**Kick-off: benchtop dispensing robot**

Laboratories and small assembly shops still fill well plates and place dots of adhesive by hand. They need a three-axis benchtop robot that moves a syringe over the work and runs stored programs without a computer. A separate dispenser supplies the air pulses. We plan 400 a year, as a mid-priced product.

Targets:
- Stroke 200 mm sideways, 150 mm in depth and 50 mm in height.
- Payload 3 kg on the work table and 1 kg at the tool.
- Speed 500 mm/s in the horizontal axes and 250 mm/s in height.
- Return to a taught point within 0.1 mm.
- Bench space, with everything at the ends of its travel: 400 wide, 600 deep, 700 high. The stop control and user's plugs don't count.
- Under 15 kg, so that one person can place it. It must stand freely, and also bolt down to a bench or line from below.

It must accept:
- 96-well plates to ANSI/SLAS, 127.8 x 85.5 x 14.4 mm, and users' own fixtures.
- 30 ml Luer-lock barrels, 25 mm across, set in height without tools.
- Air at up to 6 bar through a 4 mm tube.
- Mains of 100 to 240 V through an IEC 60320 C14 inlet.
- A pendant, a computer and a guard switch on nine-pin D sockets, and line signals on a 25-pin one.

An emergency stop must lie within reach of either hand and must still work if one contact fails. The tool must not drop when power goes. Rooms are at 10 to 40 °C, and drips and small splashes of the dispensed liquid are normal.

We have the usual resources of a small machine builder: our own assembly, and suppliers for castings, mouldings, electronics, machining, sheet metal, profiles, finishing and standard motion parts.

The designer's answer:

**Who moves what**

Three strokes can be shared out in several ways. If the table makes both horizontal moves, one drive has to carry the other as well as the 3 kg of work, and the table sweeps 150 mm of bench in depth. If the head makes both, it needs a bridge. A head about 75 wide with 200 of stroke wants an opening of at least 275, and two posts of 50 bring that to 375 of the permitted 400. The posts would also stand on both sides of the work.

I split the moves. The table runs sideways in a low base, a ram runs forward and back on a column behind it, and a slide in the ram's head lifts the syringe. The work is then open from the front and both sides. The price is a cantilevered ram and a table that hangs out in front of its rail.

**Reaching 500 mm/s with small motors**

A screw of 10 mm lead would have to turn at 3000 rpm, where a small stepper has lost most of its torque. A toothed belt on a 20-tooth pulley of 2 mm pitch moves 40 mm a turn, so 500 mm/s needs only 750 rpm. At 16 microsteps one step is 40 / 3200 = 0.0125 mm, fine enough for the 0.1 mm asked. Servos with encoders would notice a stall, but I leave them out of a mid-priced machine.

I limit acceleration to 3 m/s². I estimate 0.6 kg for table and carriage, so with 3 kg of work the X belt needs 3.6 x 3 = 11 N plus friction. The ram with head, slide and 1 kg tool also comes to about 3.6 kg. The motor gives 0.24 N m at speed, and 0.24 / 0.00637 = 38 N at the belt. That leaves room for friction and a stiff air tube.

The Z slide and its payload weigh about 1.6 kg. Lifting and accelerating them takes 16 + 5 = 21 N against 35 N, even without help. A tension spring takes part of the weight off the motor. I don't trust a spring to hold the tool, so the Z motor has a spring-applied brake of 0.3 N m, which is 47 N at the belt against 16 N of weight.

All three axes use the same idler, belt clamp, tensioner, stop pins and home sensor. The idler's pin stands in a slider that the cone of a countersunk screw wedges outward. Each belt clamp carries two rubber bumpers, which meet 6 mm steel pins 1 mm beyond the working stroke.

**Two overhangs**

The table's middle lies 76 mm in front of the X rail and its front edge 117, so 30 N makes up to 3.5 N m of roll. One 15 mm profile rail with two blocks 46 apart takes that easily, and a second rail would need the room of belt and motor. The carriage reaches through a slot in the base's front by a tongue 60 wide and 7 thick. With the load at the table's front edge, the moment at its root is 30 x 99 = 2970 N mm, and the stress 2970 / 490 = 6.1 MPa. The tongue has 2 mm below it and 4 above it in the slot.

The needle hangs 282 mm ahead of the middle of the ram's blocks. Even if all 36 N of ram, head, slide and tool hung there, the front pair would carry 36 x 317 / 70 = 163 N, little for two 12 mm blocks. Two rails 49 apart hold the ram against twist. Its section has a web, two upper bars and a tunnel for the belt, and a second moment of about 26 600 mm⁴. The tool's 10 N bends the length ahead of the blocks by about 10 x 247³ / (3 x 70 000 x 26 600) = 0.03 mm, and the cut-down tail between the blocks adds a little less. That sag is steady, so it doesn't spoil repeatability.

Stopping the extended ram asks about 3.6 x 3 x 0.31 = 3.3 N m of the feet. I estimate that 7 N m holds the rear feet down. Three M6 threads in the floor plate serve users who bolt the robot down.

**Frame and skins for 400 a year**

A cast frame would need patterns and still be machined on every seat. I use 10 mm 6061 plate for the floor and the three beds: laser-cut outlines, then milled seats. Each rail lies against one side of a groove 1 mm deep, which sets its direction without a gauge. Dowels locate the beds.

Column and ram keep one section over their length, so they are 6063 extrusions, sawn and milled. The column is 104 x 85 with 4 mm walls, screw ports in its corners and ribs for the electronics tray. Carriage, slide and tool bar are milled from 6061.

Moulds for large covers don't pay at this volume. The covers are 1.2 mm steel, laser-cut, bent and powder coated. That asks for simple folds, 0.4 mm of play a side over the plates and welded pieces where a brake can't close the shape, as at the head.

The ram needs room in the housing's window: 2.5 mm a side, 6 above and 3 below, and its underside is hollow. Left bare, these gaps would let splashes in to the Y rails and belt. Two lips of 1 mm rubber follow the ram's section and leave 0.3 mm round it. The upper one is glued to the housing, the lower one to the Y bed's front edge once the blocks have been slid onto their rails from that end. A wet film on the ram can still pass them.

Motors, pulleys, belts, guides, bearings, sensors, supply and connectors are bought.

**Work and syringe**

The table is 124.5 x 82, so the skirt of the well plate as drawn drops over it with about 0.3 mm a side. ANSI/SLAS fixes only the outside, so a nest round that must be added. Threaded M4 holes on a 25 mm grid take other fixtures. A fixture for the full 200 x 150 stroke must overhang this small table. The syringe clamp has a 25.3 bore for the 25 mm barrel and a thumb knob, whose bare tip can dent the barrel's 1.2 mm wall and pinch the piston; it needs a soft pad. The user must set the syringe high enough, since the Z stroke can otherwise drive the needle into the plate or, with the ram right in, into the base's top. The controller needs a lower Z limit for each syringe setting; it isn't worked out yet.

**Power, stop and moving leads**

Supply, controller and three drivers stand on a steel tray behind the column. A fan blows in low down and the air leaves at the top. Soft pads lead the drivers' heat into the tray. The mains switch sits among the low-voltage sockets where the user wants it, so its cores run in a clipped sleeve.

The stop button is in a box on a lead and can stand at either hand. Its two contacts feed two relays whose contacts lie in series, and these cut drivers, brake and dispense output.

The X leads run up inside the column. The Z leads and air tube cross to the moving head in a 14 mm conduit loop. A drag chain would need a shelf along the ram; the loop needs only height.

**Building and servicing it**

Column and supports go on the floor plate, then the X bed with its motor. Rail, belt and carriage follow, and the X leads are drawn through the column while its top is open. Then come base covers, Y bed, ram, tray, housing with conduit, and head. Side panel, rear cover and head cover close last.

A pulley is 16 across and passes the 22 mm motor seat, so a motor comes out with its pulley on. The X motor drops through a notch in the floor plate. The head cover lifts off without disturbing conduit or air tube.

**Against the brief**

- Strokes: met, with 202, 152 and 52 mm between bumpers.
- Payloads and speeds: met by the force sums above; friction is to be tested.
- Return within 0.1 mm: to be tested. The drives run open loop, so a stalled axis stays wrong until it homes again. The controller must therefore check each axis at its home sensor between runs.
- Bench space: width met at 335 and depth at 535, with well plate, knob and air fitting. Height is to be tested; I expect the conduit to stay near 600.
- Mass: about 12 kg by estimate, to be weighed.
- Free standing: met by estimate on the normal ramp, but missed when power goes at speed. A ram that coasts into its front bumper stops within 3 mm, at 42 m/s² or more. That asks 3.6 x 42 x 0.31 = 47 N m, so the rear feet lift. The Y motor needs a brake of more than 3.6 x 3 = 11 N at the belt, to stop the ram short of the bumper, and less than 7 / 0.31 = 22.6 N, to keep the feet down. The table's blow on its bumpers must be checked for tipping too. Bolting down: met, with three M6 threads.
- Well plate and barrel: open until nest and pad are drawn. Fixtures and sockets: met, with the M4 grid, three nine-pin sockets and a 25-pin one. Mains: the inlet and supply fit, but the supply's current at 100 V must be checked against the 2 A fuse. Air: the 4 mm tube fits, but its hold on the syringe cap's barb at 6 bar is to be tested.
- Emergency stop: met in layout, with each fault to be tested. X and Y have no brake and coast, at worst into their bumpers with 0.5 x 3.6 x 0.5² = 0.45 J.
- Tool held without power: met, 47 N against 16 N; how far it sinks before the brake grips is to be tested.
- Drips and splashes: partly missed. Covers, a shield and the lips round the ram keep most liquid off, but the base's slot is open, and only the blocks' wipers and bearing shields protect what lies behind. Flexible lips must close the slot too. How they part round the moving tongue and close again behind it has to be worked out, and their drag takes some of the X belt's spare force; the ram's lips take a little of the Y belt's where they touch. A splash test has to show that both keep the liquid out. The model that follows still has the slot bare, and it can't be released until that is closed.
- 10 to 40 °C: to be tested. The driver chips run hot and are the first thing to measure.
- Mid-priced: not costed.
- Stored programs without a computer: selector and start button are in the model, the software isn't yet.

design.py (build123d, millimetres) builds the pieces and their assembly, and ends with product, the parts list, where each made piece names the folder of its shop programs. Its other words: bodies: what moves as one, the first standing still; joins: how the copies of a body hold; joints: a tree, each at 0 in the pose drawn; after: joints that move first; holds_by: the pair that keeps a setting, or hand, or load; stops: copies that meet at the end of a range; couples: gears, screws, belts and cables; springs: their two ends; cables: drawn only; order: each copy with the way it comes from, and how far; show: about six seconds of the product at work; comes_out: pulls right out; carries: the load of its use; yearly: how many are made in a year; spec: the ratings, loads, sizes and flows of such a product; drives: what moves each axis; tools: tool points with their payload. Part 1 of 4:

FILE: design.py
"""Benchtop dispensing robot: a table on X, a ram on Y and a tool slide on Z, each on a stepper and a toothed belt."""

import math

from build123d import *


# ---------------------------------------------------------------- stock and fits
SHEET = 1.2  # all covers
BEND = 1.2  # inside radius
PLATE = 10  # floor plate and the three beds
PITCH = {3: 0.5, 4: 0.7, 5: 0.8, 6: 1.0}
CLEAR = {3: 3.4, 4: 4.5, 5: 5.5, 6: 6.6}
HEAD_BORE = {3: (6.2, 3.3), 4: (7.6, 4.3), 5: (9.2, 5.3), 6: (11, 6.3)}  # counterbore, depth
SINK = {3: 6.72, 4: 8.96, 5: 11.2, 6: 13.44}  # ISO 10642 countersinks
DOWEL, DOWEL_PRESS, DOWEL_SLIP, DOWEL_IN = 4, 3.98, 4.02, 6
LEAD_IN = 0.3  # chamfer on pins and bearing seats
CLINCH_HOLE = 4.2
COVER_THREAD, COVER_HOLE = 6, 3.8  # depth of the M3 threads under the covers; the covers' holes take up what bending leaves
COVER_PLAY = 0.4  # a side, between a bent, coated cover and the plate that it goes over
BOND_THREAD, BOND_LONG, BOND_WASHER = 7.5, 8, 0.4  # M3 screws whose captive toothed washers bite through the coat

# ---------------------------------------------------------------- base
FOOT_D, FOOT_H = 20, 8
FLOOR_TOP = FOOT_H + PLATE
FLOOR_MID = FOOT_H + PLATE / 2
SKIRT = 6  # lower edge of the covers
BASE_L, BASE_R, BASE_D, BASE_TOP, BASE_CORNER = -143, 167, 97, 112, 5
BASE_MID = (BASE_L + BASE_R) / 2
FRAME_L, FRAME_R = BASE_L + SHEET + COVER_PLAY, BASE_R - SHEET - COVER_PLAY  # the ends of floor plate and X bed
BACK_PLAY = 0.6  # the coated back slides down between X bed and column
BACK_FACE = BASE_D - BACK_PLAY
FRAME_REAR = BACK_FACE - SHEET
SLOT_HALF, SLOT_Z = 133.5, (91, 104)
LEDGE, FRONT_LEDGE, LEDGE_FROM, RELIEF = 22, 18, 6.5, 3.2  # flanges under the base top
TOP_SCREWS = [(x, y) for x in (BASE_L + 14, BASE_R - 14) for y in (11.5, BASE_D - 11.5)]
FRONT_SCREWS = (BASE_MID - 79, BASE_MID + 79)
BACK_SCREWS = FRONT_SCREWS
MOTOR_NOTCH, SKIRT_SCREWS = (114, 46), (BASE_D / 2, 34)  # the X motor comes out downward, behind the right skirt screw
X_BED_TOP = 69
X_BED_MID = X_BED_TOP - PLATE / 2
SUPPORT_X, SUPPORT_T, SUPPORT_L, SUPPORT_BOLT, SUPPORT_DOWEL = (-95, 86), 12, 82, 34, -12
SUPPORT_H = X_BED_TOP - PLATE - FLOOR_TOP
SUPPORT_ARCH = (8, 28, 22, 6)  # from, to, height and corner of the cable arch
FEET = [(BASE_L + 25, 22), (BASE_R - 25, 22), (-34, 228), (34, 228)]
BENCH_BOLTS = [(-122, 72), (104, 60), (0, 160)]  # M6 threads, to bolt the robot down from under a bench or a line's plate
FLOOR_WINDOWS = [(-78, -6), (4, 70)]

# ---------------------------------------------------------------- column and control box
HALF = 52  # half width of column, control box and housing
INNER = HALF - SHEET
Y_BED_HALF = INNER - COVER_PLAY
COLUMN_REAR, COLUMN_TOP, COLUMN_WALL, COLUMN_CORNER = 182, 294, 4, 5
COLUMN_BOLTS = [(x, y) for x in (-43, 43) for y in (BASE_D + 9, COLUMN_REAR - 9)]
RIB_IN, RIB_END = 45, 195  # the ribs that carry the side panels
TRAY_RIBS, TRAY_RIB_W, TRAY_Y = (-26, 35), 8, 187
COLUMN_DOWELS = [(x, (BASE_D + COLUMN_REAR) / 2) for x in (-45, 45)]
WAY_D, WAY_BORE, WAY_CLEAR, WAY_FRONT, WAY_REAR = 18, 15, 22, (0, 34), (12, 146)  # cable holes (x, z), whose bushes pass a four-pin plug
BOX_REAR, OVERHANG_REAR, OVERHANG_Z, BOX_TOP = 259, 361, 235, COLUMN_TOP - 0.3
STEM_END = BOX_REAR - 4
PANEL_FLANGE = 13
PANEL_RIB_SCREWS = [(189.5, 270), (189.5, 149)]
PANEL_FLOOR_SCREW = (222, FLOOR_MID)
REAR_SCREW_X, REAR_SCREWS = 44, [(BOX_REAR, 25), (BOX_REAR, 120), (BOX_REAR, 215), (OVERHANG_REAR, 264)]
D25_AT, D25_SCREWS = (326, 263.5), 47  # DB-25
D9_AT, D9_SCREWS = [(224, 263.5 - 19.5 * k) for k in range(3)], 25  # DE-9
JACK_D, JACK_PITCH = 2.845, 0.635  # 4-40 UNC, as the thumbscrews of D plugs have
SELECTOR_AT, SELECTOR_CUT = (277, 263.5), (20, 21)
ROCKER_AT, ROCKER_CUT = (252.5, 263.5), (13, 19.2)
SMALL_SOCKET_AT, ROUND_SOCKET_AT = (222, 205.5), [(235, 183), (235, 158)]
START_AT, BLANK_AT = (207, 183), (207, 158)
INLET_AT, INLET_CUT = (232.5, 50), (20, 27.5)  # IEC 60320 C14, on end
FUSE_AT = (-31, 100)  # rear cover
STOP_AT, STOP_LEDGE = (288, 260), (197, 312, 9)  # the stop box's socket in the right panel, and the flange that stiffens it
STOP_BOX_AT, STOP_BOX = (203, 102), (54, 54, 46)  # it stands on the bench, and its lead lets it go to either hand of the operator
AIR_AT = (-31, 279)  # rear cover
FAN_Z, FAN_HOLES = 102, 32

# ---------------------------------------------------------------- electronics
TRAY_LEFT, TRAY_RIGHT, TRAY_DEEP, TRAY_Z = -32, 44.2, 252, (20, 292)
TRAY_SCREWS = [(x, z) for x in TRAY_RIBS for z in (25, 141)] + [(TRAY_RIBS[0], 228)]  # a straight driver reaches each from the rear
SUPPLY_AT, SUPPLY_SIZE, SUPPLY_HOLES = (10, 83), (62, 103.4, 40), (26, 80)
FILTER_AT, FILTER_EARS = (-2, 243), 52
TRAY_EARTHS, FLOOR_EARTH_AT, BED_EARTH_AT = [(TRAY_RIGHT, 243, z) for z in (100, 118)], (37, 243), (40, 345)
PANEL_EARTHS, REAR_EARTH = [(-REAR_SCREW_X, BOX_REAR - SHEET, 82), (REAR_SCREW_X, OVERHANG_REAR - SHEET, 283)], (18, BOX_REAR, 140)
TAB_W, TAB_T, TAB_LONG = 4.8, 0.8, 7  # blades for push-on terminals, IEC 61210
SLEEVE_D, CLIP_T, CLIP_REACH = 7, 1, 11  # the mains cores' sleeve and its clips
CLIP_STUDS = [(-REAR_SCREW_X, BOX_REAR - SHEET, z) for z in (150, 190)]
BOARD_T, POST_H, PLUG_H = 1.6, 8, 7
CONTROLLER_AT, CONTROLLER_SIZE = (11, 212), (58, 120)
CONTROLLER_HOLES = [(x, y) for x in (-25, 25) for y in (-56, 0, 56)]
CONTROLLER_PLUGS = {"supply": (12, -54), "x driver": (3, 13), "y driver": (3, 22), "z driver": (3, 53), "x home": (20, -32), "y home": (20, 13), "z home": (20, 45),
                    "fan": (-1, -54), "dispenser": (21, -43), "stop": (5, -43), "start": (21, -22), "brake": (3, 44), "pedal": (20, 22), "interface": (14, 34)}
DRIVER_Y, DRIVER_Z, DRIVER_SIZE = 231, [167 + 45 * k for k in range(3)], (40, 42)
DRIVER_HOLES = [(-16, -17), (16, 17)]
PAD_SIDE, PAD_T = 20, 8  # the thermal pad behind each driver's chip
DRIVER_PLUGS = {"link": (-4, 16), "motor": (0, -16)}
INTERFACE_Y, INTERFACE_SIZE = 279, (76, 58)
INTERFACE_HOLES = [(x, y) for x in (-34, 34) for y in (-24, 24)]
INTERFACE_PLUGS = {"link": (-20, -13), "pendant": (-24, -24), "serial": (-13.5, -24), "guard": (-4.5, -24), "probe": (-3, -14), "selector": (12, -3), "io": (14, 22.5)}
RIBBON = "+5V GND TXD0 RXD0 TXD1 RXD1 SDA SCL GUARD PROBE"  # its cores, from the controller to the interface board

# ---------------------------------------------------------------- belt drive, alike on all axes
# A drive's frame: the origin on the motor's axis in the bed's face, x toward the idler, z out of the bed.
MOTOR_SIDE, MOTOR_LONG, MOTOR_PILOT, MOTOR_HOLES, SHAFT_D, SHAFT_FLAT = 42, 40, 22, 31, 5, 2  # NEMA 17
Z_MOTOR_LONG, BRAKE_D, BRAKE_LONG = 34, 39, 14  # the Z motor is shorter, and has a spring-applied brake on its back
MOTOR_SEAT, MOTOR_SINK, POCKET_R = 22.05, 4.3, 3.2
TEETH, BELT_PITCH, BELT_W, BELT_Z = 20, 2, 9, 2  # GT2
PULLEY_R, TOOTH_H, BELT_BACK, CORD = 6.11, 0.72, 0.63, 0.254
SET_SCREW_Z, SET_KEY_HOLE = -2.8, 3.4  # a key reaches the pulley's set screws through the bed's end
IDLER_D, IDLER_FLANGE, IDLER_LONG, IDLER_RIM, IDLER_Z = 12.2, 16, 12, 1, 0.5
IDLER_BORE, IDLER_RECESS, BEARING_W, BEARING_FLANGE = 8.99, 10.6, 4, 1  # two F684 bearings, whose flanges hold the idler both ways
IDLER_SIDE = PULLEY_R - TOOTH_H - IDLER_D / 2  # keeps the clamped strand parallel to the rail
SPACER_D, SPACER_BORE, SPACER_LONG = 5.7, 4.1, IDLER_LONG - 2 * BEARING_W
PIN_FOOT, PIN_COLLAR, PIN_JOURNAL, PIN_GROOVE, PIN_GROOVE_W, PIN_TOP = 5.05, 5.6, 3.98, 3.2, 0.65, 14.3
PIN_SHOULDER, PIN_END = IDLER_Z, -3.8
CLIP_Z = IDLER_Z + IDLER_LONG + 0.1
SLIDER_T, SLIDER_W, SLIDER_ENDS, SLIDER_SCREW, SLIDER_TAKE_UP, SLIDER_BORE = 4, 12, (-18.8, 6), -13, 0.8, 5.02
SLIDER_RELEASE, TENSION_REACH = 5.7, 2.3  # the slider comes in so far while the belt is laid on; the tension screw stands so far from its end
TENSION_SCREW, TENSION_TOP = SLIDER_ENDS[0] - TENSION_REACH, SINK[3] / 2 - TENSION_REACH
CLAMP_L, CLAMP_IN, CLAMP_TOP, CLAMP_STEP, CLAMP_MID = 16, -4, 18, 11.8, 1
BELT_SQUEEZE, CLAMP_PLATE_T = 0.13, 2  # the plate squeezes the belt's back by a fifth
CLAMP_FACE = PULLEY_R + BELT_BACK - BELT_SQUEEZE
CLAMP_SCREWS, CLAMP_PLATE_Z, BUMPER_Z = (-4.5, 4.5), 14.6, 6.3
GROOVE_W, GROOVE_DEEP, GROOVE_END = 1, 0.7, 11.7  # narrower than a tooth's root, which wedges in without play
BUMPER_D, BUMPER_H = 8, 3
STOP_PIN, STOP_D, STOP_PRESS = 17, 6, 5.98  # the stop at the motor's end; it goes right through the bed
KEY_HOLE = 6.5  # in ram and slide; it is run over the slider's two screws
HOME = STOP_PIN + STOP_D / 2 + BUMPER_H + CLAMP_L / 2  # where the belt clamp stands at home
FLAG_L, FLAG_DROP, FLAG_REACH, FLAG_SCREWS = 16, 12.6, 9.8, (-4.5, 4.5)
SENSOR_HALF, SENSOR_SCREWS = 5.5, [(-7, -3), (-7, 3)]
SENSOR_LEAD, SENSOR_SOCKET, SENSOR_WAY = -14, (4.4, 7.8, 7), 9.2  # its socket hangs in a hole that passes the plug
RAIL_SEAT, RAIL_PLAY = 1, 0.8  # a rail lies against one side of its groove
DATUM_W, DATUM_H = 2, 1.5  # carriage, ram and slide each have a shoulder that lies against the blocks' reference side
MGN12 = dict(rail=(12, 8), pitch=25, block=(34.7, 27, 13), steel=21.7, holes=(15, 20), thread=3.5, under=3)
MGN15 = dict(rail=(15, 10), pitch=40, block=(42, 32, 16), steel=26.7, holes=(20, 25), thread=4, under=4)


class Drive:
    """One axis: its frame, its travel between the bumpers, how far out from home it stands, and where rails, blocks and sensor lie."""

    def __init__(self, name, plane, travel, out, guide, rails, rail_from, rail_long, blocks, sensor_side, flag_ahead, flag_z):
        self.name, self.plane, self.place, self.travel, self.out, self.guide = name, plane, Location(plane), travel, out, guide
        self.rails, self.rail_from, self.rail_long = rails, rail_from, rail_long
        self.clamp = HOME + out
        self.stops = (STOP_PIN, 2 * HOME + travel - STOP_PIN)
        self.idler = (self.stops[1] + 29, IDLER_SIDE)
        self.sensor = (HOME + flag_ahead - 6, sensor_side)
        self.flag = Location((self.clamp + flag_ahead, sensor_side, flag_z), (0, 0, 0 if sensor_side > 0 else 180))
        count = int((rail_long - 10) // guide["pitch"]) + 1
        self.rail_holes = [rail_long / 2 + guide["pitch"] * (k - (count - 1) / 2) for k in range(count)]
        self.rail_screws = [(rail_from + u, v) for v in rails for u in self.rail_holes]
        self.blocks = [(self.clamp + u, v) for v in rails for u in blocks]
        self.block_screws = [(u + a * guide["holes"][0] / 2, v + b * guide["holes"][1] / 2) for u, v in self.blocks for a in (-1, 1) for b in (-1, 1)]
        self.block_top = guide["block"][2] - RAIL_SEAT
        self.clamp_screws = [(self.clamp + u, CLAMP_MID) for u in CLAMP_SCREWS]
        self.flag_screws = [(self.clamp + flag_ahead + u, sensor_side - math.copysign(FLAG_REACH, sensor_side)) for u in FLAG_SCREWS]

    def at(self, u, v, w=0):
        """A point of the drive's frame in the product's."""
        return tuple(self.plane.from_local_coords((u, v, w)))

    def local(self, x, y, z):
        """A point of the product in the drive's frame."""
        return tuple(self.plane.to_local_coords(Vector(x, y, z)))


# ---------------------------------------------------------------- housing and ram
Y_BED_TOP = COLUMN_TOP + PLATE
HOUSING_TOP, HOUSING_CORNER, HOUSING_FOOT = 351, 10, COLUMN_TOP + 0.2
HOUSING_SCREWS = (118, 330)
WINDOW_HALF, WINDOW_TOP = 36.5, 341
GLAND_AT, GLAND_THREAD, CONDUIT_D = (-29, 318), 20, 14  # M20 x 1.5
NOTCH_X, NOTCH_Y = -34, (309, 326)  # cable notch in the Y bed
LEAD_SLOT, LEAD_REACH, LEAD_CLIP_Z = (14, 4), 13, 318  # a flat clip on the housing's wall holds the conduit's leads in a row, off the ram's tail
WELD_STUD_LONG, WELD_FLANGE = 8, (4.5, 0.8)  # ISO 13918 PT M3
RISING_X = -INNER + WELD_FLANGE[1] + CLIP_T + LEAD_SLOT[1] / 2
RAM_NOSE, RAM_LONG, RAM_HALF, RAM_Z = 27, 265, 34, (3, 31)  # heights from the Y bed's face
RAM_SKIRT, RAM_BAR, RAM_WEB, RAM_TUNNEL = 2.5, 10, (12, 21), 10.5  # the skirts pass clear of the Y rails
RAM_WING, RAM_WING_TOP, RAM_WING_FROM, RAM_STEP, RAM_STEP_FROM, RAM_SKIRT_END = 40, 19, 166, 30, 160, 159  # block seats at the tail
RAM_KEY_HOLE, RAM_TAIL = 150, 210  # behind RAM_TAIL the bars are cut down, to pass under the conduit's leads
RAM_SCREWS = [(x, z) for x in (-29, 29) for z in (16.5, 26)]
RAM_DOWELS = [(-17, 16.5), (17, 16.5)]
CUTTER_R = 5.5  # inside corners of milled steps
LIP_T, LIP_GAP, LIP_LAP = 1, 0.3, 5  # the rubber lips round the ram: thickness, gap to the ram, lap on the housing

# ---------------------------------------------------------------- head and tool
HEAD_HALF, HEAD_FRONT, HEAD_REAR, HEAD_Z, HEAD_NOTCH, HEAD_CORNER = 37.5, -12, 81, (255, 432), 354, 8
HEAD_IN = HEAD_HALF - SHEET
Z_PLATE_HALF = HEAD_IN - COVER_PLAY
HEAD_SCREWS = (265, 378)
Z_PLATE_FACE, Z_PLATE_Z = RAM_NOSE - PLATE, (256, 427)
HOOD_HALF, HOOD_REAR, HOOD_UNDER, HOOD_LIP, HOOD_SCREW_X, HOOD_LIP_SCREW = Z_PLATE_HALF, 79.6, 354.5, 339, 24, 345
HOOD_TOP_SCREWS, HOOD_NOTCH = (-21, 21), (5, 6)  # the notch lies over the set screws' key hole
ELBOW_AT, ELBOW_R, ELBOW_NECK, ELBOW_RISE = (-2, 372), 18, 4.4, 16
GROMMET_AT, GROMMET_HOLE = (28, 364), 8  # in the hood's rear wall, so that the head cover lifts off
SLIDE_HALF, SLIDE_T, SLIDE_FOOT, SLIDE_LONG, SLIDE_REBATE = 35, 12, 241, 136, (4, 2)
SLIDE_GROOVE, SLIDE_GROOVE_FROM, SLIDE_NOTCH, SLIDE_SINK = (3, 24), 13, (86, 106), 5
SHIELD_HALF, SHIELD_GAP, SHIELD_SCREWS = 33, 4, [(x, z) for x in (-27.5, 27.5) for z in (27, 115)]
SPRING_X, SPRING_POSTS, SPRING_Z = -30.5, (300, 420), 6
SPRING_D, SPRING_WIRE, SPRING_COILS, SPRING_FREE = 7, 0.8, 100, 90
SPRING_TENSION = 3  # N, wound in
POST_D, POST_OUT, POST_GROOVE, POST_GROOVE_W = 4, 8, 2.8, 1.4  # DIN 1469
BAR_HALF, BAR_Y, BAR_T, BAR_HOLES, BAR_SCREWS, BAR_DOWELS = 38, (-20, 11), 10, (-18, 0, 18), (-28, 28), (-9, 9)
HANGER_T, HANGER_HALF, HANGER_NECK = 3, 24, 18
HOLDER_HALF, HOLDER_DEEP, HOLDER_Z, HOLDER_CORNER, HOLDER_BORE = 19, 37, (200, 232), 8, 25.3
HOLDER_SCREWS = [(x, z) for x in (-13.5, 13.5) for z in (-8, 8)]
BARREL_D, BARREL_WALL, LUER_Z, BARREL_LONG, TIP_LONG, FILL = 25, 1.2, 156, 108, 22, 58  # 30 ml barrel, Luer lock

# ---------------------------------------------------------------- table
TABLE_AT, TABLE_SIZE, TABLE_T, TABLE_TOP, TABLE_GRID = (47, -46), (124.5, 82), 6, 119, 25
TONGUE_W, TONGUE_Z, RISER_DEEP, RISER_SCREWS, RISER_DOWELS = 60, (93, 100), 12, (-22, 22), (-8, 8)
CARRIAGE_RIGHT, CARRIAGE_Y = 50, (12, 84)
WELL_PLATE, WELLS, WELL_PITCH, WELL_D, WELL_DEEP, NEST, NEST_WALL = (127.8, 85.5, 14.4), (12, 8), 9, 6.8, 10.7, 2, 1.4  # ANSI/SLAS 96 wells; the table fits its skirt

X = Drive("x", Plane((144, 70, X_BED_TOP), (-1, 0, 0), (0, 0, 1)), 202, 54, MGN15, (40,), -13.5, 295, (-21, 25), -18, 26, CLAMP_TOP - SHEET)
Y = Drive("y", Plane((0, 336, Y_BED_TOP), (0, -1, 0), (0, 0, 1)), 152, 64, MGN12, (-24.5, 24.5), -23, 260, (-35, 35), 44.5, 4, RAM_WING_TOP)
Z = Drive("z", Plane((13, Z_PLATE_FACE, 403), (0, 0, -1), (0, -1, 0)), 52, 12, MGN12, (-25,), 15, 130, (4, 44), 16.5, 23, CLAMP_TOP - SHEET)
DRIVES = (X, Y, Z)
SLIDE_BACK = Z_PLATE_FACE - Z.block_top
HOLDER_AT = (0, BAR_Y[0] - HANGER_T - HOLDER_DEEP / 2, sum(HOLDER_Z) / 2)
NEEDLE_Y = HOLDER_AT[1] + (HOLDER_BORE - BARREL_D) / 2

# ---------------------------------------------------------------- features
UP, DOWN, LEFT, RIGHT, FRONT, REAR = (0, 0, 1), (0, 0, -1), (-1, 0, 0), (1, 0, 0), (0, -1, 0), (0, 1, 0)
CUT = Mode.SUBTRACT
ON_END = (Align.CENTER, Align.CENTER, Align.MIN)


def on(point, out=UP):
    """The place at a point of a face, its z along the face's outward normal."""
    return Location(Plane(point, (1, 0, 0) if abs(Vector(out).X) < 0.5 else (0, round(Vector(out).X), 0), out))


def level(points, z):
    return [(x, y, z) for x, y in points]


def square(x0, x1, y0, y1, radius=0):
    return [(x0, y0, radius), (x1, y0, radius), (x1, y1, radius), (x0, y1, radius)]


def centred(width, height, radius=0, at=(0, 0)):
    return square(at[0] - width / 2, at[0] + width / 2, at[1] - height / 2, at[1] + height / 2, radius)


def corners_of(width, height):
    return [c[:2] for c in centred(width, height)]


def hexagon(flats):
    return [(flats / math.sqrt(3) * math.cos(k * math.pi / 3), flats / math.sqrt(3) * math.sin(k * math.pi / 3)) for k in range(6)]


def outline(corners, plane=Plane.XY):
    """A sketch through corners (a, b) or (a, b, radius)."""
    with BuildSketch(plane) as sketch:
        Polygon(*[c[:2] for c in corners], align=None)
        for a, b, *radius in corners:
            if any(radius):
                fillet(sketch.vertices().sort_by_distance((a, b, 0))[0], radius[0])
    return sketch.sketch


def prism(corners, axis, low, high, mode=Mode.ADD):
    """Extrudes an outline from low to high along z (corners in x, y), y (x, z) or x (y, z)."""
    plane, way = {"z": (Plane.XY.offset(low), UP), "y": (Plane.XZ.offset(-low), REAR), "x": (Plane.YZ.offset(low), RIGHT)}[axis]
    extrude(outline(corners, plane), high - low, dir=way, mode=mode)


def slab(x0, x1, y0, y1, z0, z1, mode=Mode.ADD):
    with Locations((min(x0, x1), min(y0, y1), min(z0, z1))):
        Box(abs(x1 - x0), abs(y1 - y0), abs(z1 - z0), align=Align.MIN, mode=mode)


def disc(d, low, high, at=((0, 0),), mode=Mode.ADD):
    with Locations(level(at, low)):
        Cylinder(d / 2, high - low, align=ON_END, mode=mode)


def turned(profile, mode=Mode.ADD):
    """Revolves a profile of (radius, z) about z."""
    revolve(outline(profile, Plane.XZ), Axis.Z, mode=mode)


def folded(path, radius=BEND):
    """The section of a sheet that lies to the left of a path of square corners."""
    ways = [(Vector(b) - Vector(a)).normalized() for a, b in zip(path, path[1:])]
    near, far = [], []
    for k, point in enumerate(path):
        before, after = ways[max(k - 1, 0)], ways[min(k, len(ways) - 1)]
        turn = round(before.cross(after).Z)
        shift = (before + after if turn else after) * SHEET
        near.append((*point, {1: radius + SHEET, -1: radius, 0: 0}[turn]))
        far.append((point[0] - shift.Y, point[1] + shift.X, {1: radius, -1: radius + SHEET, 0: 0}[turn]))
    return near + far[::-1]


def drilled(points, out, d, depth):
    with Locations([on(p, out) for p in points]):
        Cylinder(d / 2, depth, align=(Align.CENTER, Align.CENTER, Align.MAX), mode=CUT)


def tapped_blind(points, out, size, depth):
    """A thread at its major diameter, and the tap drill three pitches deeper."""
    drilled(points, out, size, depth)
    drilled(points, out, size - PITCH[size], depth + 3 * PITCH[size])


def counterbored(points, out, size, through, deep=None):
    drilled(points, out, CLEAR[size], through)
    drilled(points, out, HEAD_BORE[size][0], deep or HEAD_BORE[size][1])


def countersunk(points, out, size, through):
    drilled(points, out, CLEAR[size], through)
    with Locations([on(p, out) for p in points]):
        Cone(size / 2, SINK[size] / 2, (SINK[size] - size) / 2, align=(Align.CENTER, Align.CENTER, Align.MAX), mode=CUT)


def dee(width, height, radius, at=(0, 0)):
    """The outline of a D socket: its ends lean in by 10 degrees."""
    lean = height * math.tan(math.radians(10))
    return [(at[0] + a, at[1] + b, radius) for a, b in ((-width / 2 + lean, -height / 2), (width / 2 - lean, -height / 2), (width / 2, height / 2), (-width / 2, height / 2))]


def slots(plane, at, long, wide, angle=0):
    """A sketch of round-ended slots."""
    with BuildSketch(plane) as sketch:
        with Locations(at):
            SlotOverall(long, wide, rotation=angle)
    return sketch.sketch


# ---------------------------------------------------------------- frame
def rail_grooves(drive):
    """Each rail's groove, from side to side; the rail bears on the side with the smaller y."""
    wide = drive.guide["rail"][0]
    return [(v - wide / 2, v + wide / 2 + RAIL_PLAY) for v in drive.rails]


def slider_pocket(drive):
    u, v = drive.idler
    return (u + SLIDER_ENDS[0] - SLIDER_RELEASE, u + SLIDER_ENDS[1] + SLIDER_TAKE_UP + 0.5, v - SLIDER_W / 2 - 0.15, v + SLIDER_W / 2 + 0.15)


def drive_seats(drive, ends):
    """What each bed has: rail grooves, motor seat, stop pin holes, the slider's pocket and the sensor's holes."""
    for v0, v1 in rail_grooves(drive):
        slab(*ends, v0, v1, -RAIL_SEAT, 0, CUT)
    drilled(level(drive.rail_screws, 0), UP, 3, PLATE)
    drilled([(0, 0, 0)], UP, MOTOR_SEAT, PLATE)
    drilled([(ends[0], 0, SET_SCREW_Z)], LEFT, SET_KEY_HOLE, -ends[0])
    counterbored(level(corners_of(MOTOR_HOLES, MOTOR_HOLES), 0), UP, 3, PLATE, MOTOR_SINK)
    drilled([(u, 0, 0) for u in drive.stops], UP, STOP_PRESS, PLATE)
    prism(square(*slider_pocket(drive), POCKET_R), "z", -SLIDER_T, 0, CUT)
    for u, size in ((SLIDER_SCREW, 4), (TENSION_SCREW, 3)):
        drilled([(drive.idler[0] + u, drive.idler[1], 0)], UP, size, PLATE)
    u, v = drive.sensor
    drilled([(u + a, v + b, 0) for a, b in SENSOR_SCREWS], UP, 3, PLATE)
    drilled([(u + SENSOR_LEAD, v, 0)], UP, SENSOR_WAY, PLATE)


SUPPORT_BOLTS = [(x, BASE_D / 2 + y) for x in SUPPORT_X for y in (-SUPPORT_BOLT, SUPPORT_BOLT)]
SUPPORT_DOWELS = [(x, BASE_D / 2 + SUPPORT_DOWEL) for x in SUPPORT_X]
FILTER_SCREWS = [(FILTER_AT[0] + x / 2, FILTER_AT[1]) for x in (-FILTER_EARS, FILTER_EARS)]


def make_floor_plate():
    """T-shaped; it ties the base to the column"""
    left, right, front, rear = FRAME_L, FRAME_R, SHEET + 0.3, FRAME_REAR
    with BuildPart() as plate:
        prism([(left, front, 5), (right, front, 5), (right, MOTOR_NOTCH[1], 1), (*MOTOR_NOTCH, 2), (MOTOR_NOTCH[0], rear, 1), (INNER, rear, 1), (INNER, STEM_END, 2), (-INNER, STEM_END, 2), (-INNER, rear, 1), (left, rear, 1)], "z", FOOT_H, FLOOR_TOP)
        for window in FLOOR_WINDOWS:
            prism(square(*window, 24, 72, 8), "z", FOOT_H, FLOOR_TOP, CUT)
        countersunk(level(COLUMN_BOLTS, FOOT_H), DOWN, 6, PLATE)
        drilled(level(COLUMN_DOWELS + SUPPORT_DOWELS, FLOOR_TOP), UP, DOWEL_SLIP, DOWEL_IN + 1)
        drilled(level(SUPPORT_BOLTS, FLOOR_TOP), UP, 5, PLATE)
        drilled(level([*FEET, FLOOR_EARTH_AT], FLOOR_TOP), UP, 4, PLATE)
        drilled(level(FILTER_SCREWS, FLOOR_TOP), UP, 3, PLATE)
        drilled(level(BENCH_BOLTS, FLOOR_TOP), UP, 6, PLATE)
        for x, y, out in zip((left, right), SKIRT_SCREWS, (LEFT, RIGHT)):
            tapped_blind([(x, y, FLOOR_MID)], out, 3, COVER_THREAD)
            tapped_blind([(out[0] * INNER, *PANEL_FLOOR_SCREW)], out, 3, COVER_THREAD)
        tapped_blind([(x, rear, FLOOR_MID) for x in BACK_SCREWS], REAR, 3, COVER_THREAD)
    return plate.part


def make_bed_support():
    """Stands under the X bed; the motor's lead passes its arch"""
    with BuildPart() as support:
        prism(centred(SUPPORT_T, SUPPORT_L), "z", 0, SUPPORT_H)
        start, end, high, corner = SUPPORT_ARCH
        prism([(start, -1), (end, -1), (end, high, corner), (start, high, corner)], "x", -SUPPORT_T, SUPPORT_T, CUT)
        drilled([(0, y, SUPPORT_H) for y in (-SUPPORT_BOLT, SUPPORT_BOLT)], UP, CLEAR[5], SUPPORT_H)
        drilled([(0, SUPPORT_DOWEL, SUPPORT_H)], UP, DOWEL_PRESS, DOWEL_IN)
        drilled([(0, SUPPORT_DOWEL, 0)], DOWN, DOWEL_PRESS, DOWEL_IN)
    return support.part


def make_x_bed():
    """Carries the X drive, and the base's covers by its edges"""
    (u1, v1, _), (u0, v0, _) = X.local(FRAME_L, SHEET, 0), X.local(FRAME_R, FRAME_REAR, 0)
    with BuildPart() as bed:
        prism([(u0, v0, 1), (u1, v0, 1), (u1, v1, 5), (u0, v1, 5)], "z", -PLATE, 0)
        drive_seats(X, (u0, u1))
        counterbored([X.local(*p, X_BED_TOP) for p in SUPPORT_BOLTS], UP, 5, PLATE)
        drilled([X.local(*p, X_BED_TOP) for p in SUPPORT_DOWELS], UP, DOWEL_SLIP, PLATE)
        tapped_blind([X.local(x, SHEET, X_BED_MID) for x in FRONT_SCREWS], REAR, 3, COVER_THREAD)
        tapped_blind([X.local(x, FRAME_REAR, X_BED_MID) for x in BACK_SCREWS], FRONT, 3, COVER_THREAD)
        tapped_blind([X.local(FRAME_L, BASE_D / 2, X_BED_MID)], RIGHT, 3, COVER_THREAD)
        tapped_blind([X.local(FRAME_R, BASE_D / 2, X_BED_MID)], LEFT, 3, COVER_THREAD)
    return bed.part


def column_section():
    """The extrusion's outline and its void, with a screw boss in each corner."""
    side = [(HALF, BASE_D, COLUMN_CORNER), (HALF, COLUMN_REAR, 0.5), (INNER, COLUMN_REAR, 0.4), (INNER, RIB_END, 0.5), (RIB_IN, RIB_END, 0.5), (RIB_IN, COLUMN_REAR, 1)]
    ribs = [(x + a * TRAY_RIB_W / 2, y, 0.5) for x in TRAY_RIBS[::-1] for a, y in ((1, COLUMN_REAR), (1, TRAY_Y), (-1, TRAY_Y), (-1, COLUMN_REAR))]
    wall, boss, front, rear = HALF - COLUMN_WALL, 10.5, BASE_D + COLUMN_WALL, COLUMN_REAR - COLUMN_WALL
    x, y = COLUMN_DOWELS[1]
    dowel_boss = [(wall, y - 4.5, 2), (x - 4, y - 4.5, 3), (x - 4, y + 4.5, 3), (wall, y + 4.5, 2)]
    void = [(wall - boss, front, 2), (wall - boss, front + boss, 5), (wall, front + boss, 2), *dowel_boss, (wall, rear - boss, 2), (wall - boss, rear - boss, 5), (wall - boss, rear, 2)]
    both = lambda half: [(-x, y, r) for x, y, r in half[::-1]]
    return side + ribs + both(side), void + both(void)


def make_column():
    outside, void = column_section()
    with BuildPart() as column:
        prism(outside, "z", FLOOR_TOP, COLUMN_TOP)
        prism(void, "z", FLOOR_TOP, COLUMN_TOP, CUT)
        disc(6 - PITCH[6], FLOOR_TOP, COLUMN_TOP, COLUMN_BOLTS, CUT)  # screw ports
        for z, out in ((FLOOR_TOP, DOWN), (COLUMN_TOP, UP)):
            drilled(level(COLUMN_BOLTS, z), out, 6, 18)
            drilled(level(COLUMN_DOWELS, z), out, DOWEL_PRESS, DOWEL_IN)
        for out in (LEFT, RIGHT):
            drilled([(out[0] * INNER, *p) for p in PANEL_RIB_SCREWS], out, 3, INNER - RIB_IN)
        drilled([(x, TRAY_Y, z) for x, z in TRAY_SCREWS], REAR, 3, TRAY_Y - COLUMN_REAR + COLUMN_WALL)
        drilled([(WAY_FRONT[0], BASE_D, WAY_FRONT[1])], FRONT, WAY_D, COLUMN_WALL)
        drilled([(WAY_REAR[0], COLUMN_REAR, WAY_REAR[1])], REAR, WAY_D, COLUMN_WALL)
    return column.part


def make_y_bed():
    """Lies on the column and carries the Y drive; the lower lip is glued to its front edge."""
    u0, u1 = (Y.local(0, y, 0)[0] for y in (OVERHANG_REAR - SHEET - 0.3, BASE_D + SHEET + 0.3))
    with BuildPart() as bed:
        prism(square(u0, u1, -Y_BED_HALF, Y_BED_HALF, 1), "z", -PLATE, 0)
        prism(square(*(Y.local(0, y, 0)[0] for y in NOTCH_Y[::-1]), -2 * HALF, NOTCH_X, 3), "z", -PLATE, 0, CUT)
        drive_seats(Y, (u0, u1))
        counterbored([Y.local(*p, Y_BED_TOP) for p in COLUMN_BOLTS], UP, 6, PLATE)
        drilled([Y.local(*p, Y_BED_TOP) for p in COLUMN_DOWELS], UP, DOWEL_SLIP, PLATE)
        drilled([Y.local(x, INTERFACE_Y + y, Y_BED_TOP) for x, y in INTERFACE_HOLES], UP, 3, PLATE)
        drilled([Y.local(*BED_EARTH_AT, Y_BED_TOP)], UP, 4, PLATE)
        for side, out in ((-1, FRONT), (1, REAR)):
            tapped_blind([Y.local(side * Y_BED_HALF, y, COLUMN_TOP + PLATE / 2) for y in HOUSING_SCREWS], out, 3, BOND_THREAD)
    return bed.part


RAM_UNDER, RAM_DATUM = RAM_WEB[0] - DATUM_H, Y.rails[0] - Y.guide["block"][1] / 2


def ram_section():
    """The extrusion: a web with a tunnel for the belt, a bar on top and a skirt below on each side, and wings for the blocks, with stock for their seats."""
    (foot, top), under, deck = RAM_Z, RAM_UNDER, RAM_WEB[1]
    half = [(RAM_TUNNEL, CLAMP_TOP, 0.5), (RAM_TUNNEL, under, 0.5), (RAM_HALF - RAM_SKIRT, under, 0.5), (RAM_HALF - RAM_SKIRT, foot, 0.5), (RAM_HALF, foot, 1), (RAM_HALF, under, 0.5),
            (RAM_WING, under, 0.5), (RAM_WING, RAM_WING_TOP, 0.5), (RAM_HALF, RAM_WING_TOP, 0.5), (RAM_HALF, top, 2), (RAM_HALF - RAM_BAR, top, 1), (RAM_HALF - RAM_BAR, deck, 1)]
    return half + [(-x, z, r) for x, z, r in half[::-1]]


def on_ram(u, v, z):
    """A point of the Y drive's frame on the ram, whose origin is under its nose."""
    return (v, Y.at(u, v)[1] - RAM_NOSE, z)


def make_ram():
    with BuildPart() as ram:
        prism(ram_section(), "y", 0, RAM_LONG)
        for side in (-1, 1):
            prism([(side * RAM_HALF, -1), (side * 50, -1), (side * 50, RAM_WING_FROM), (side * RAM_HALF, RAM_WING_FROM, CUTTER_R)], "z", RAM_UNDER - 1, RAM_Z[1], CUT)
            prism([(side * RAM_STEP, RAM_STEP_FROM, CUTTER_R), (side * 50, RAM_STEP_FROM), (side * 50, RAM_LONG + 1), (side * RAM_STEP, RAM_LONG + 1)], "z", RAM_WING_TOP, RAM_Z[1], CUT)
        prism([(RAM_DATUM, RAM_SKIRT_END, CUTTER_R), (50, RAM_SKIRT_END), (50, RAM_LONG + 1), (RAM_DATUM, RAM_LONG + 1)], "z", 0, RAM_WEB[0], CUT)  # one milled seat for all four blocks
        slab(-50, 50, RAM_TAIL, RAM_LONG, RAM_WEB[1], RAM_Z[1], CUT)
        drilled([(IDLER_SIDE, RAM_KEY_HOLE, RAM_WEB[1])], UP, KEY_HOLE, RAM_WEB[1] - CLAMP_TOP)
        drilled([on_ram(*p, RAM_WEB[1]) for p in Y.block_screws + Y.clamp_screws], UP, CLEAR[3], RAM_WEB[1] - RAM_WEB[0])
        drilled([on_ram(*p, RAM_WING_TOP) for p in Y.flag_screws], UP, 3, RAM_WING_TOP - RAM_WEB[0])
        tapped_blind([(x, 0, z) for x, z in RAM_SCREWS], FRONT, 4, 12)
        drilled([(x, 0, z) for x, z in RAM_DOWELS], FRONT, DOWEL_PRESS, DOWEL_IN)
    return ram.part


def make_z_plate():
    """The head's back; it carries the Z drive"""
    (u1, v0, _), (u0, v1, _) = Z.local(-Z_PLATE_HALF, 0, Z_PLATE_Z[0]), Z.local(Z_PLATE_HALF, 0, Z_PLATE_Z[1])
    face = lambda x, z: Z.local(x, Z_PLATE_FACE, z)
    edge = lambda x, z: Z.local(x, Z_PLATE_FACE + PLATE / 2, z)
    with BuildPart() as plate:
        prism(square(u0, u1, v0, v1, 1), "z", -PLATE, 0)
        drive_seats(Z, (u0, u1))
        counterbored([face(x, Y_BED_TOP + z) for x, z in RAM_SCREWS], UP, 4, PLATE)
        drilled([face(x, Y_BED_TOP + z) for x, z in RAM_DOWELS], UP, DOWEL_SLIP, PLATE)
        drilled([face(SPRING_X, SPRING_POSTS[1])], UP, DOWEL_PRESS, DOWEL_IN)
        for side, out in ((-1, FRONT), (1, REAR)):
            drilled([face(side * HOOD_SCREW_X, HOOD_LIP_SCREW)], UP, 3, PLATE)
            tapped_blind([edge(side * Z_PLATE_HALF, z) for z in HEAD_SCREWS], out, 3, COVER_THREAD)
        tapped_blind([edge(x, Z_PLATE_Z[1]) for x in HOOD_TOP_SCREWS], LEFT, 3, COVER_THREAD)
    return plate.part


# ---------------------------------------------------------------- table, about the middle of the tongue
def on_carriage(u, v, z):
    x, y, _ = X.at(u, v)
    return (x - TABLE_AT[0], y, z)


TONGUE_NOSE = TABLE_AT[1] - RISER_DEEP / 2
CARRIAGE_SEATS = (X_BED_TOP + X.block_top, X_BED_TOP + CLAMP_TOP)
CARRIAGE_DATUM = X.at(0, X.rails[0] - X.guide["block"][1] / 2)[1]
CARRIAGE_STEP = CARRIAGE_DATUM + DATUM_W
CARRIAGE_OUTLINE = [(-TONGUE_W / 2, TONGUE_NOSE, 1), (TONGUE_W / 2, TONGUE_NOSE, 1), (TONGUE_W / 2, CARRIAGE_Y[0], CUTTER_R + 1), (CARRIAGE_RIGHT, CARRIAGE_Y[0], 3),
                    (CARRIAGE_RIGHT, CARRIAGE_Y[1], 3), (-TONGUE_W / 2, CARRIAGE_Y[1], 3)]


def make_carriage():
    """Rides on the X blocks; its tongue reaches out through the base's slot."""
    left, right, (front, rear), (seat, clamp_seat), top = -TONGUE_W / 2, CARRIAGE_RIGHT, CARRIAGE_Y, CARRIAGE_SEATS, TONGUE_Z[1]
    with BuildPart() as carriage:
        prism(CARRIAGE_OUTLINE, "z", seat - DATUM_H, top)
        for start, end, high in ((TONGUE_NOSE, front, TONGUE_Z[0]), (front, CARRIAGE_DATUM, seat), (CARRIAGE_STEP, rear, clamp_seat)):
            slab(left, right, start, end, seat - DATUM_H, high, CUT)
        counterbored([on_carriage(*p, top) for p in X.block_screws + X.clamp_screws], UP, 3, top - seat)
        tapped_blind([on_carriage(*p, clamp_seat) for p in X.flag_screws], DOWN, 3, 6)
        drilled([(x, TABLE_AT[1], top) for x in RISER_SCREWS], UP, 4, top - seat)
        drilled([(x, TABLE_AT[1], top) for x in RISER_DOWELS], UP, DOWEL_SLIP, top - seat)
    return carriage.part


RISER_H = TABLE_TOP - TABLE_T - TONGUE_Z[1]
RISER_OUTLINE, TABLE_OUTLINE = centred(TONGUE_W, RISER_DEEP, 1), centred(*TABLE_SIZE, 4)


def make_riser():
    with BuildPart() as riser:
        prism(RISER_OUTLINE, "z", 0, RISER_H)
        drilled([(x, 0, RISER_H) for x in RISER_SCREWS], UP, CLEAR[4], RISER_H)
        drilled([(x, 0, RISER_H) for x in RISER_DOWELS], UP, DOWEL_PRESS, RISER_H)
    return riser.part


def make_table():
    grid = [(TABLE_GRID * i, TABLE_GRID * j) for i in range(-2, 3) for j in (-1, 0, 1) if j or abs(i) == 2]
    with BuildPart() as table:
        prism(TABLE_OUTLINE, "z", -TABLE_T, 0)
        drilled(level(grid, 0), UP, 4, TABLE_T)
        countersunk([(x, 0, 0) for x in RISER_SCREWS], UP, 4, TABLE_T)
        drilled([(x, 0, 0) for x in RISER_DOWELS], UP, DOWEL_SLIP, TABLE_T)
    return table.part


# ---------------------------------------------------------------- tool slide
def on_slide(u, v, y):
    """A point of the Z drive's frame on the slide, whose origin is the middle of its lower rear edge."""
    x, _, z = Z.at(u, v)
    return (x, y, z - SLIDE_FOOT)


SLIDE_GROOVE_DEEP = CLAMP_TOP - Z.block_top
SLIDE_DATUM = Z.at(0, Z.rails[0] - Z.guide["block"][1] / 2)[0]


def make_slide():
    wide, deep = SLIDE_REBATE
    with BuildPart() as slide:
        slab(-SLIDE_HALF, SLIDE_HALF, -SLIDE_T, 0, 0, SLIDE_LONG)
        slab(SLIDE_DATUM - DATUM_W, SLIDE_DATUM, 0, DATUM_H, 0, SLIDE_LONG)
        for side in (-1, 1):
            slab(side * SLIDE_HALF, side * (SLIDE_HALF - wide), -SLIDE_T, deep - SLIDE_T, 0, SLIDE_LONG, CUT)
        left, right = SLIDE_GROOVE  # room for belt clamp, idler and flag
        prism([(left, SLIDE_GROOVE_FROM, CUTTER_R), (right, SLIDE_GROOVE_FROM, CUTTER_R), (right, SLIDE_LONG + 1), (left, SLIDE_LONG + 1)], "y", -SLIDE_GROOVE_DEEP, 0, CUT)
        slab(right, SLIDE_HALF, -SLIDE_GROOVE_DEEP, 0, *SLIDE_NOTCH, CUT)
        counterbored([on_slide(*p, -SLIDE_T) for p in Z.block_screws], FRONT, 3, SLIDE_T, SLIDE_SINK)
        counterbored([on_slide(*p, -SLIDE_T) for p in Z.clamp_screws], FRONT, 3, SLIDE_T)
        drilled([on_slide(Z.idler[0] + SLIDER_SCREW, IDLER_SIDE, -SLIDE_T)], FRONT, KEY_HOLE, SLIDE_T)
        drilled([on_slide(*p, -SLIDE_T) for p in Z.flag_screws], FRONT, 3, SLIDE_T)
        tapped_blind([(x, -SLIDE_T, z) for x, z in SHIELD_SCREWS], FRONT, 3, COVER_THREAD)
        drilled([(SPRING_X, 0, SPRING_POSTS[0] - SLIDE_FOOT)], REAR, DOWEL_PRESS, DOWEL_IN)
        tapped_blind([(x, -SLIDE_T / 2, 0) for x in BAR_SCREWS], DOWN, 4, 9)
        drilled([(x, -SLIDE_T / 2, 0) for x in BAR_DOWELS], DOWN, DOWEL_PRESS, DOWEL_IN)
    return slide.part


def make_slide_shield():
    """Keeps splashes off the slide's screws."""
    with BuildPart() as shield:
        prism(square(-SHIELD_HALF, SHIELD_HALF, SHIELD_GAP, SLIDE_LONG, 1), "y", -SHEET, 0)
        drilled([(x, 0, z) for x, z in SHIELD_SCREWS], REAR, CLEAR[3], SHEET)
    return shield.part


BAR_JOINT = SLIDE_BACK - SLIDE_T / 2
BAR_OUTLINE = square(-BAR_HALF, BAR_HALF, *BAR_Y, 1.5)


def make_tool_bar():
    with BuildPart() as bar:
        prism(BAR_OUTLINE, "z", -BAR_T, 0)
        counterbored([(x, BAR_JOINT, -BAR_T) for x in BAR_SCREWS], DOWN, 4, BAR_T)
        drilled([(x, BAR_JOINT, 0) for x in BAR_DOWELS], UP, DOWEL_SLIP, BAR_T)
        tapped_blind([(x, BAR_Y[0], -BAR_T / 2) for x in BAR_HOLES], FRONT, 4, 10)
    return bar.part


def make_hanger():
    """Hangs the syringe clamp on the tool bar; its origin lies behind the clamp's middle."""
    top, foot = SLIDE_FOOT - HOLDER_AT[2], HOLDER_Z[0] + 2 - HOLDER_AT[2]
    half = [(HANGER_NECK, foot, 2), (HANGER_NECK, top - BAR_T, 1), (HANGER_HALF, top - BAR_T, 2), (HANGER_HALF, top, 2)]
    with BuildPart() as hanger:
        prism(half + [(-x, z, r) for x, z, r in half[::-1]], "y", 0, HANGER_T)
        drilled([(x, 0, top - BAR_T / 2) for x in BAR_HOLES], FRONT, CLEAR[4], HANGER_T)
        countersunk([(x, HANGER_T, z) for x, z in HOLDER_SCREWS], REAR, 3, HANGER_T)
    return hanger.part


HOLDER_H = HOLDER_Z[1] - HOLDER_Z[0]
HOLDER_OUTLINE = [(-HOLDER_HALF, -HOLDER_DEEP / 2, HOLDER_CORNER), (HOLDER_HALF, -HOLDER_DEEP / 2, HOLDER_CORNER), (HOLDER_HALF, HOLDER_DEEP / 2, 1), (-HOLDER_HALF, HOLDER_DEEP / 2, 1)]


def make_syringe_clamp():
    with BuildPart() as clamp:
        prism(HOLDER_OUTLINE, "z", -HOLDER_H / 2, HOLDER_H / 2)
        disc(HOLDER_BORE, -HOLDER_H / 2, HOLDER_H / 2, mode=CUT)
        drilled([(0, -HOLDER_DEEP / 2, 0)], FRONT, 5, HOLDER_DEEP / 2)
        tapped_blind([(x, HOLDER_DEEP / 2, z) for x, z in HOLDER_SCREWS], REAR, 3, 6)
    return clamp.part


SPRING_FITTED = SPRING_POSTS[1] - SPRING_POSTS[0] - POST_D


def make_spring():
    with BuildPart() as spring:
        disc(SPRING_D, 0, SPRING_FITTED)
        disc(SPRING_D - 2 * SPRING_WIRE, 0, SPRING_FITTED, mode=CUT)
    return spring.part


# ---------------------------------------------------------------- made pieces of the drives
CLAMP_GROOVES = [BELT_PITCH * (k - 3.5) for k in range(8)]


def make_belt_clamp():
    """Stands inside the belt's loop, where the teeth of one strand lie in its grooves."""
    end = CLAMP_L / 2
    with BuildPart() as clamp:
        slab(-end, end, CLAMP_IN, CLAMP_FACE, BELT_Z, CLAMP_TOP)
        slab(-end, end, PULLEY_R, CLAMP_FACE, BELT_Z, CLAMP_STEP, CUT)
        extrude(slots(Plane.XZ.offset(-PULLEY_R), [(u, GROOVE_END / 2) for u in CLAMP_GROOVES], GROOVE_END, GROOVE_W, 90), GROOVE_DEEP, mode=CUT)
        tapped_blind([(u, CLAMP_MID, CLAMP_TOP) for u in CLAMP_SCREWS], UP, 3, 7)
        drilled([(0, CLAMP_FACE, CLAMP_PLATE_Z)], REAR, 3, CLAMP_FACE - CLAMP_IN)
        for out in (LEFT, RIGHT):
            tapped_blind([(out[0] * end, 0, BUMPER_Z)], out, 3, 5)
    return clamp.part


def make_clamp_plate():
    with BuildPart() as plate:
        prism(square(-CLAMP_L / 2, CLAMP_L / 2, BELT_Z, CLAMP_TOP - 0.4, 1), "y", CLAMP_FACE, CLAMP_FACE + CLAMP_PLATE_T)
        drilled([(0, CLAMP_FACE, CLAMP_PLATE_Z)], FRONT, 3.2, CLAMP_PLATE_T)
    return plate.part

def make_idler():
    r, flange, top = IDLER_D / 2, IDLER_FLANGE / 2, IDLER_LONG
    with BuildPart() as idler:
        end = [(IDLER_BORE / 2, BEARING_FLANGE + LEAD_IN), (IDLER_BORE / 2 + LEAD_IN, BEARING_FLANGE), (IDLER_RECESS / 2, BEARING_FLANGE), (IDLER_RECESS / 2, 0), (flange, 0), (flange, IDLER_RIM), (r, IDLER_RIM)]
        turned(end + [(x, top - z) for x, z in end[::-1]])
    return idler.part


def make_bearing_spacer():
    with BuildPart() as spacer:
        disc(SPACER_D, 0, SPACER_LONG)
        disc(SPACER_BORE, 0, SPACER_LONG, mode=CUT)
    return spacer.part


def make_idler_pin():
    foot, collar, r, groove = PIN_FOOT / 2, PIN_COLLAR / 2, PIN_JOURNAL / 2, PIN_GROOVE / 2
    with BuildPart() as pin:
        turned([(0, PIN_END), (foot - LEAD_IN, PIN_END), (foot, PIN_END + LEAD_IN), (foot, 0), (collar, 0), (collar, PIN_SHOULDER), (r, PIN_SHOULDER), (r, CLIP_Z), (groove, CLIP_Z),
                (groove, CLIP_Z + PIN_GROOVE_W), (r, CLIP_Z + PIN_GROOVE_W), (r, PIN_TOP - LEAD_IN), (r - LEAD_IN, PIN_TOP), (0, PIN_TOP)])
    return pin.part


def make_slider():
    """Carries the idler's pin. The tension screw's cone wedges it outward, 0.5 a turn, and a second screw locks it."""
    with BuildPart() as slider:
        prism(square(*SLIDER_ENDS, -SLIDER_W / 2, SLIDER_W / 2, 3.5), "z", -SLIDER_T, 0)
        drilled([(0, 0, 0)], UP, SLIDER_BORE, SLIDER_T)
        extrude(slots(Plane.XY, [(SLIDER_SCREW, 0)], 4.3 + 2 * SLIDER_TAKE_UP, 4.3), -SLIDER_T, mode=CUT)
    return slider.part


def make_flag():
    """Its blade enters the home sensor."""
    with BuildPart() as flag:
        prism(folded([(SHEET / 2, -FLAG_DROP), (SHEET / 2, SHEET), (-FLAG_REACH - 3.5, SHEET)]), "x", -FLAG_L / 2, FLAG_L / 2)
        drilled([(u, -FLAG_REACH, SHEET) for u in FLAG_SCREWS], UP, CLEAR[3], SHEET)
    return flag.part


# ---------------------------------------------------------------- covers
SHELL_TOP = BASE_TOP - SHEET


def make_base_shell():
    """The front ledge stiffens the strip over the slot."""
    root, start = SHELL_TOP - RELIEF, FRONT_LEDGE + 0.5
    with BuildPart() as shell:
        prism(folded([(BASE_L, BASE_D), (BASE_L, 0), (BASE_R, 0), (BASE_R, BASE_D)], BASE_CORNER - SHEET), "z", SKIRT, SHELL_TOP)
        slab(BASE_L + LEDGE_FROM - SHEET, BASE_R - LEDGE_FROM + SHEET, 0, SHEET, root, SHELL_TOP, CUT)  # the ledges' reliefs
        prism(folded([(FRONT_LEDGE, SHELL_TOP), (0, SHELL_TOP), (0, root)]), "x", BASE_L + LEDGE_FROM, BASE_R - LEDGE_FROM)
        for x, y, inward in zip((BASE_L, BASE_R), SKIRT_SCREWS, (1, -1)):
            slab(x, x + inward * SHEET, start - SHEET, BASE_D, root, SHELL_TOP, CUT)
            prism(folded([(x + inward * LEDGE, SHELL_TOP), (x, SHELL_TOP), (x, root)][::inward]), "y", start, BASE_D)
            drilled([(x, y, FLOOR_MID), (x, BASE_D / 2, X_BED_MID)], (-inward, 0, 0), COVER_HOLE, SHEET)
        prism(square(-SLOT_HALF, SLOT_HALF, *SLOT_Z, 0.6), "y", 0, SHEET, CUT)
        drilled([(x, 0, X_BED_MID) for x in FRONT_SCREWS], FRONT, COVER_HOLE, SHEET)
        drilled(level(TOP_SCREWS, SHELL_TOP), UP, CLINCH_HOLE, SHEET)
    return shell.part


def make_base_top():
    inset = SHEET / 2
    with BuildPart() as top:
        prism([(BASE_L + inset, inset, BASE_CORNER - inset), (BASE_R - inset, inset, BASE_CORNER - inset), (BASE_R - inset, BASE_D - 0.2, 2), (BASE_L + inset, BASE_D - 0.2, 2)], "z", SHELL_TOP, BASE_TOP)
        drilled(level(TOP_SCREWS, BASE_TOP), UP, COVER_HOLE, SHEET)
    return top.part


def make_base_back():
    """Closes the base toward the column"""
    left, right, under_ledge, stem = BASE_L + SHEET + 0.5, BASE_R - SHEET - 0.5, SHELL_TOP - RELIEF, INNER + 1.5
    with BuildPart() as back:
        prism([(left, SKIRT), (-stem, SKIRT), (-stem, FLOOR_TOP + 0.3), (stem, FLOOR_TOP + 0.3), (stem, SKIRT), (right, SKIRT), (right, under_ledge), (right - LEDGE, under_ledge),
               (right - LEDGE, SHELL_TOP), (left + LEDGE, SHELL_TOP), (left + LEDGE, under_ledge), (left, under_ledge)], "y", FRAME_REAR, BACK_FACE)
        drilled([(x, BACK_FACE, z) for x in BACK_SCREWS for z in (FLOOR_MID, X_BED_MID)], REAR, COVER_HOLE, SHEET)
        drilled([(WAY_FRONT[0], BACK_FACE, WAY_FRONT[1])], REAR, WAY_CLEAR, SHEET)
    return back.part


def make_housing_cover():
    with BuildPart() as cover:
        prism(folded([(HALF, HOUSING_FOOT), (HALF, HOUSING_TOP), (-HALF, HOUSING_TOP), (-HALF, HOUSING_FOOT)], HOUSING_CORNER - SHEET), "y", BASE_D, OVERHANG_REAR)
        for out in (LEFT, RIGHT):
            drilled([(out[0] * HALF, y, COLUMN_TOP + PLATE / 2) for y in HOUSING_SCREWS], out, COVER_HOLE, SHEET)
        drilled([(*GLAND_AT, HOUSING_TOP)], UP, GLAND_THREAD + 0.4, SHEET)
    return cover.part


def housing_end():
    """An end plate, which is welded into the housing cover and ground flush."""
    prism([(-INNER, HOUSING_FOOT), (INNER, HOUSING_FOOT), (INNER, HOUSING_TOP - SHEET, HOUSING_CORNER - SHEET), (-INNER, HOUSING_TOP - SHEET, HOUSING_CORNER - SHEET)], "y", 0, SHEET)


def make_housing_front():
    with BuildPart() as end:
        housing_end()
        prism(square(-WINDOW_HALF, WINDOW_HALF, COLUMN_TOP - 2, WINDOW_TOP, 0.6), "y", 0, SHEET, CUT)
    return end.part


def make_housing_rear():
    with BuildPart() as end:
        housing_end()
    return end.part


def make_window_lip():
    """Closes the housing's window beside and above the ram, and between its bars"""
    side, bar, deck, top = RAM_HALF + LIP_GAP, RAM_HALF - RAM_BAR - LIP_GAP, RAM_WEB[1] + LIP_GAP, RAM_Z[1] + LIP_GAP
    edge, foot, head = WINDOW_HALF + LIP_LAP, HOUSING_FOOT - Y_BED_TOP, WINDOW_TOP + LIP_LAP - Y_BED_TOP
    half = [(bar, deck, 1 - LIP_GAP), (bar, top, 1 + LIP_GAP), (side, top, 2 + LIP_GAP), (side, foot, 0), (edge, foot, 1), (edge, head, 2)]
    with BuildPart() as lip:
        prism(half + [(-x, z, r) for x, z, r in half[::-1]], "y", -LIP_T, 0)
    return lip.part


def make_bed_lip():
    """Stands before the Y bed's front edge and fills the ram's hollow underside"""
    edge, foot, skirt = WINDOW_HALF - 0.5, RAM_Z[0] - LIP_GAP, RAM_HALF - RAM_SKIRT - LIP_GAP
    under, tunnel, roof = RAM_UNDER - LIP_GAP, RAM_TUNNEL - LIP_GAP, CLAMP_TOP - LIP_GAP
    half = [(edge, 0.5 - PLATE, 0), (edge, foot, 0), (skirt, foot, 0), (skirt, under, 0), (tunnel, under, 0), (tunnel, roof, 0)]
    with BuildPart() as lip:
        prism(half + [(-x, z, r) for x, z, r in half[::-1]], "y", -LIP_T, 0)
    return lip.part
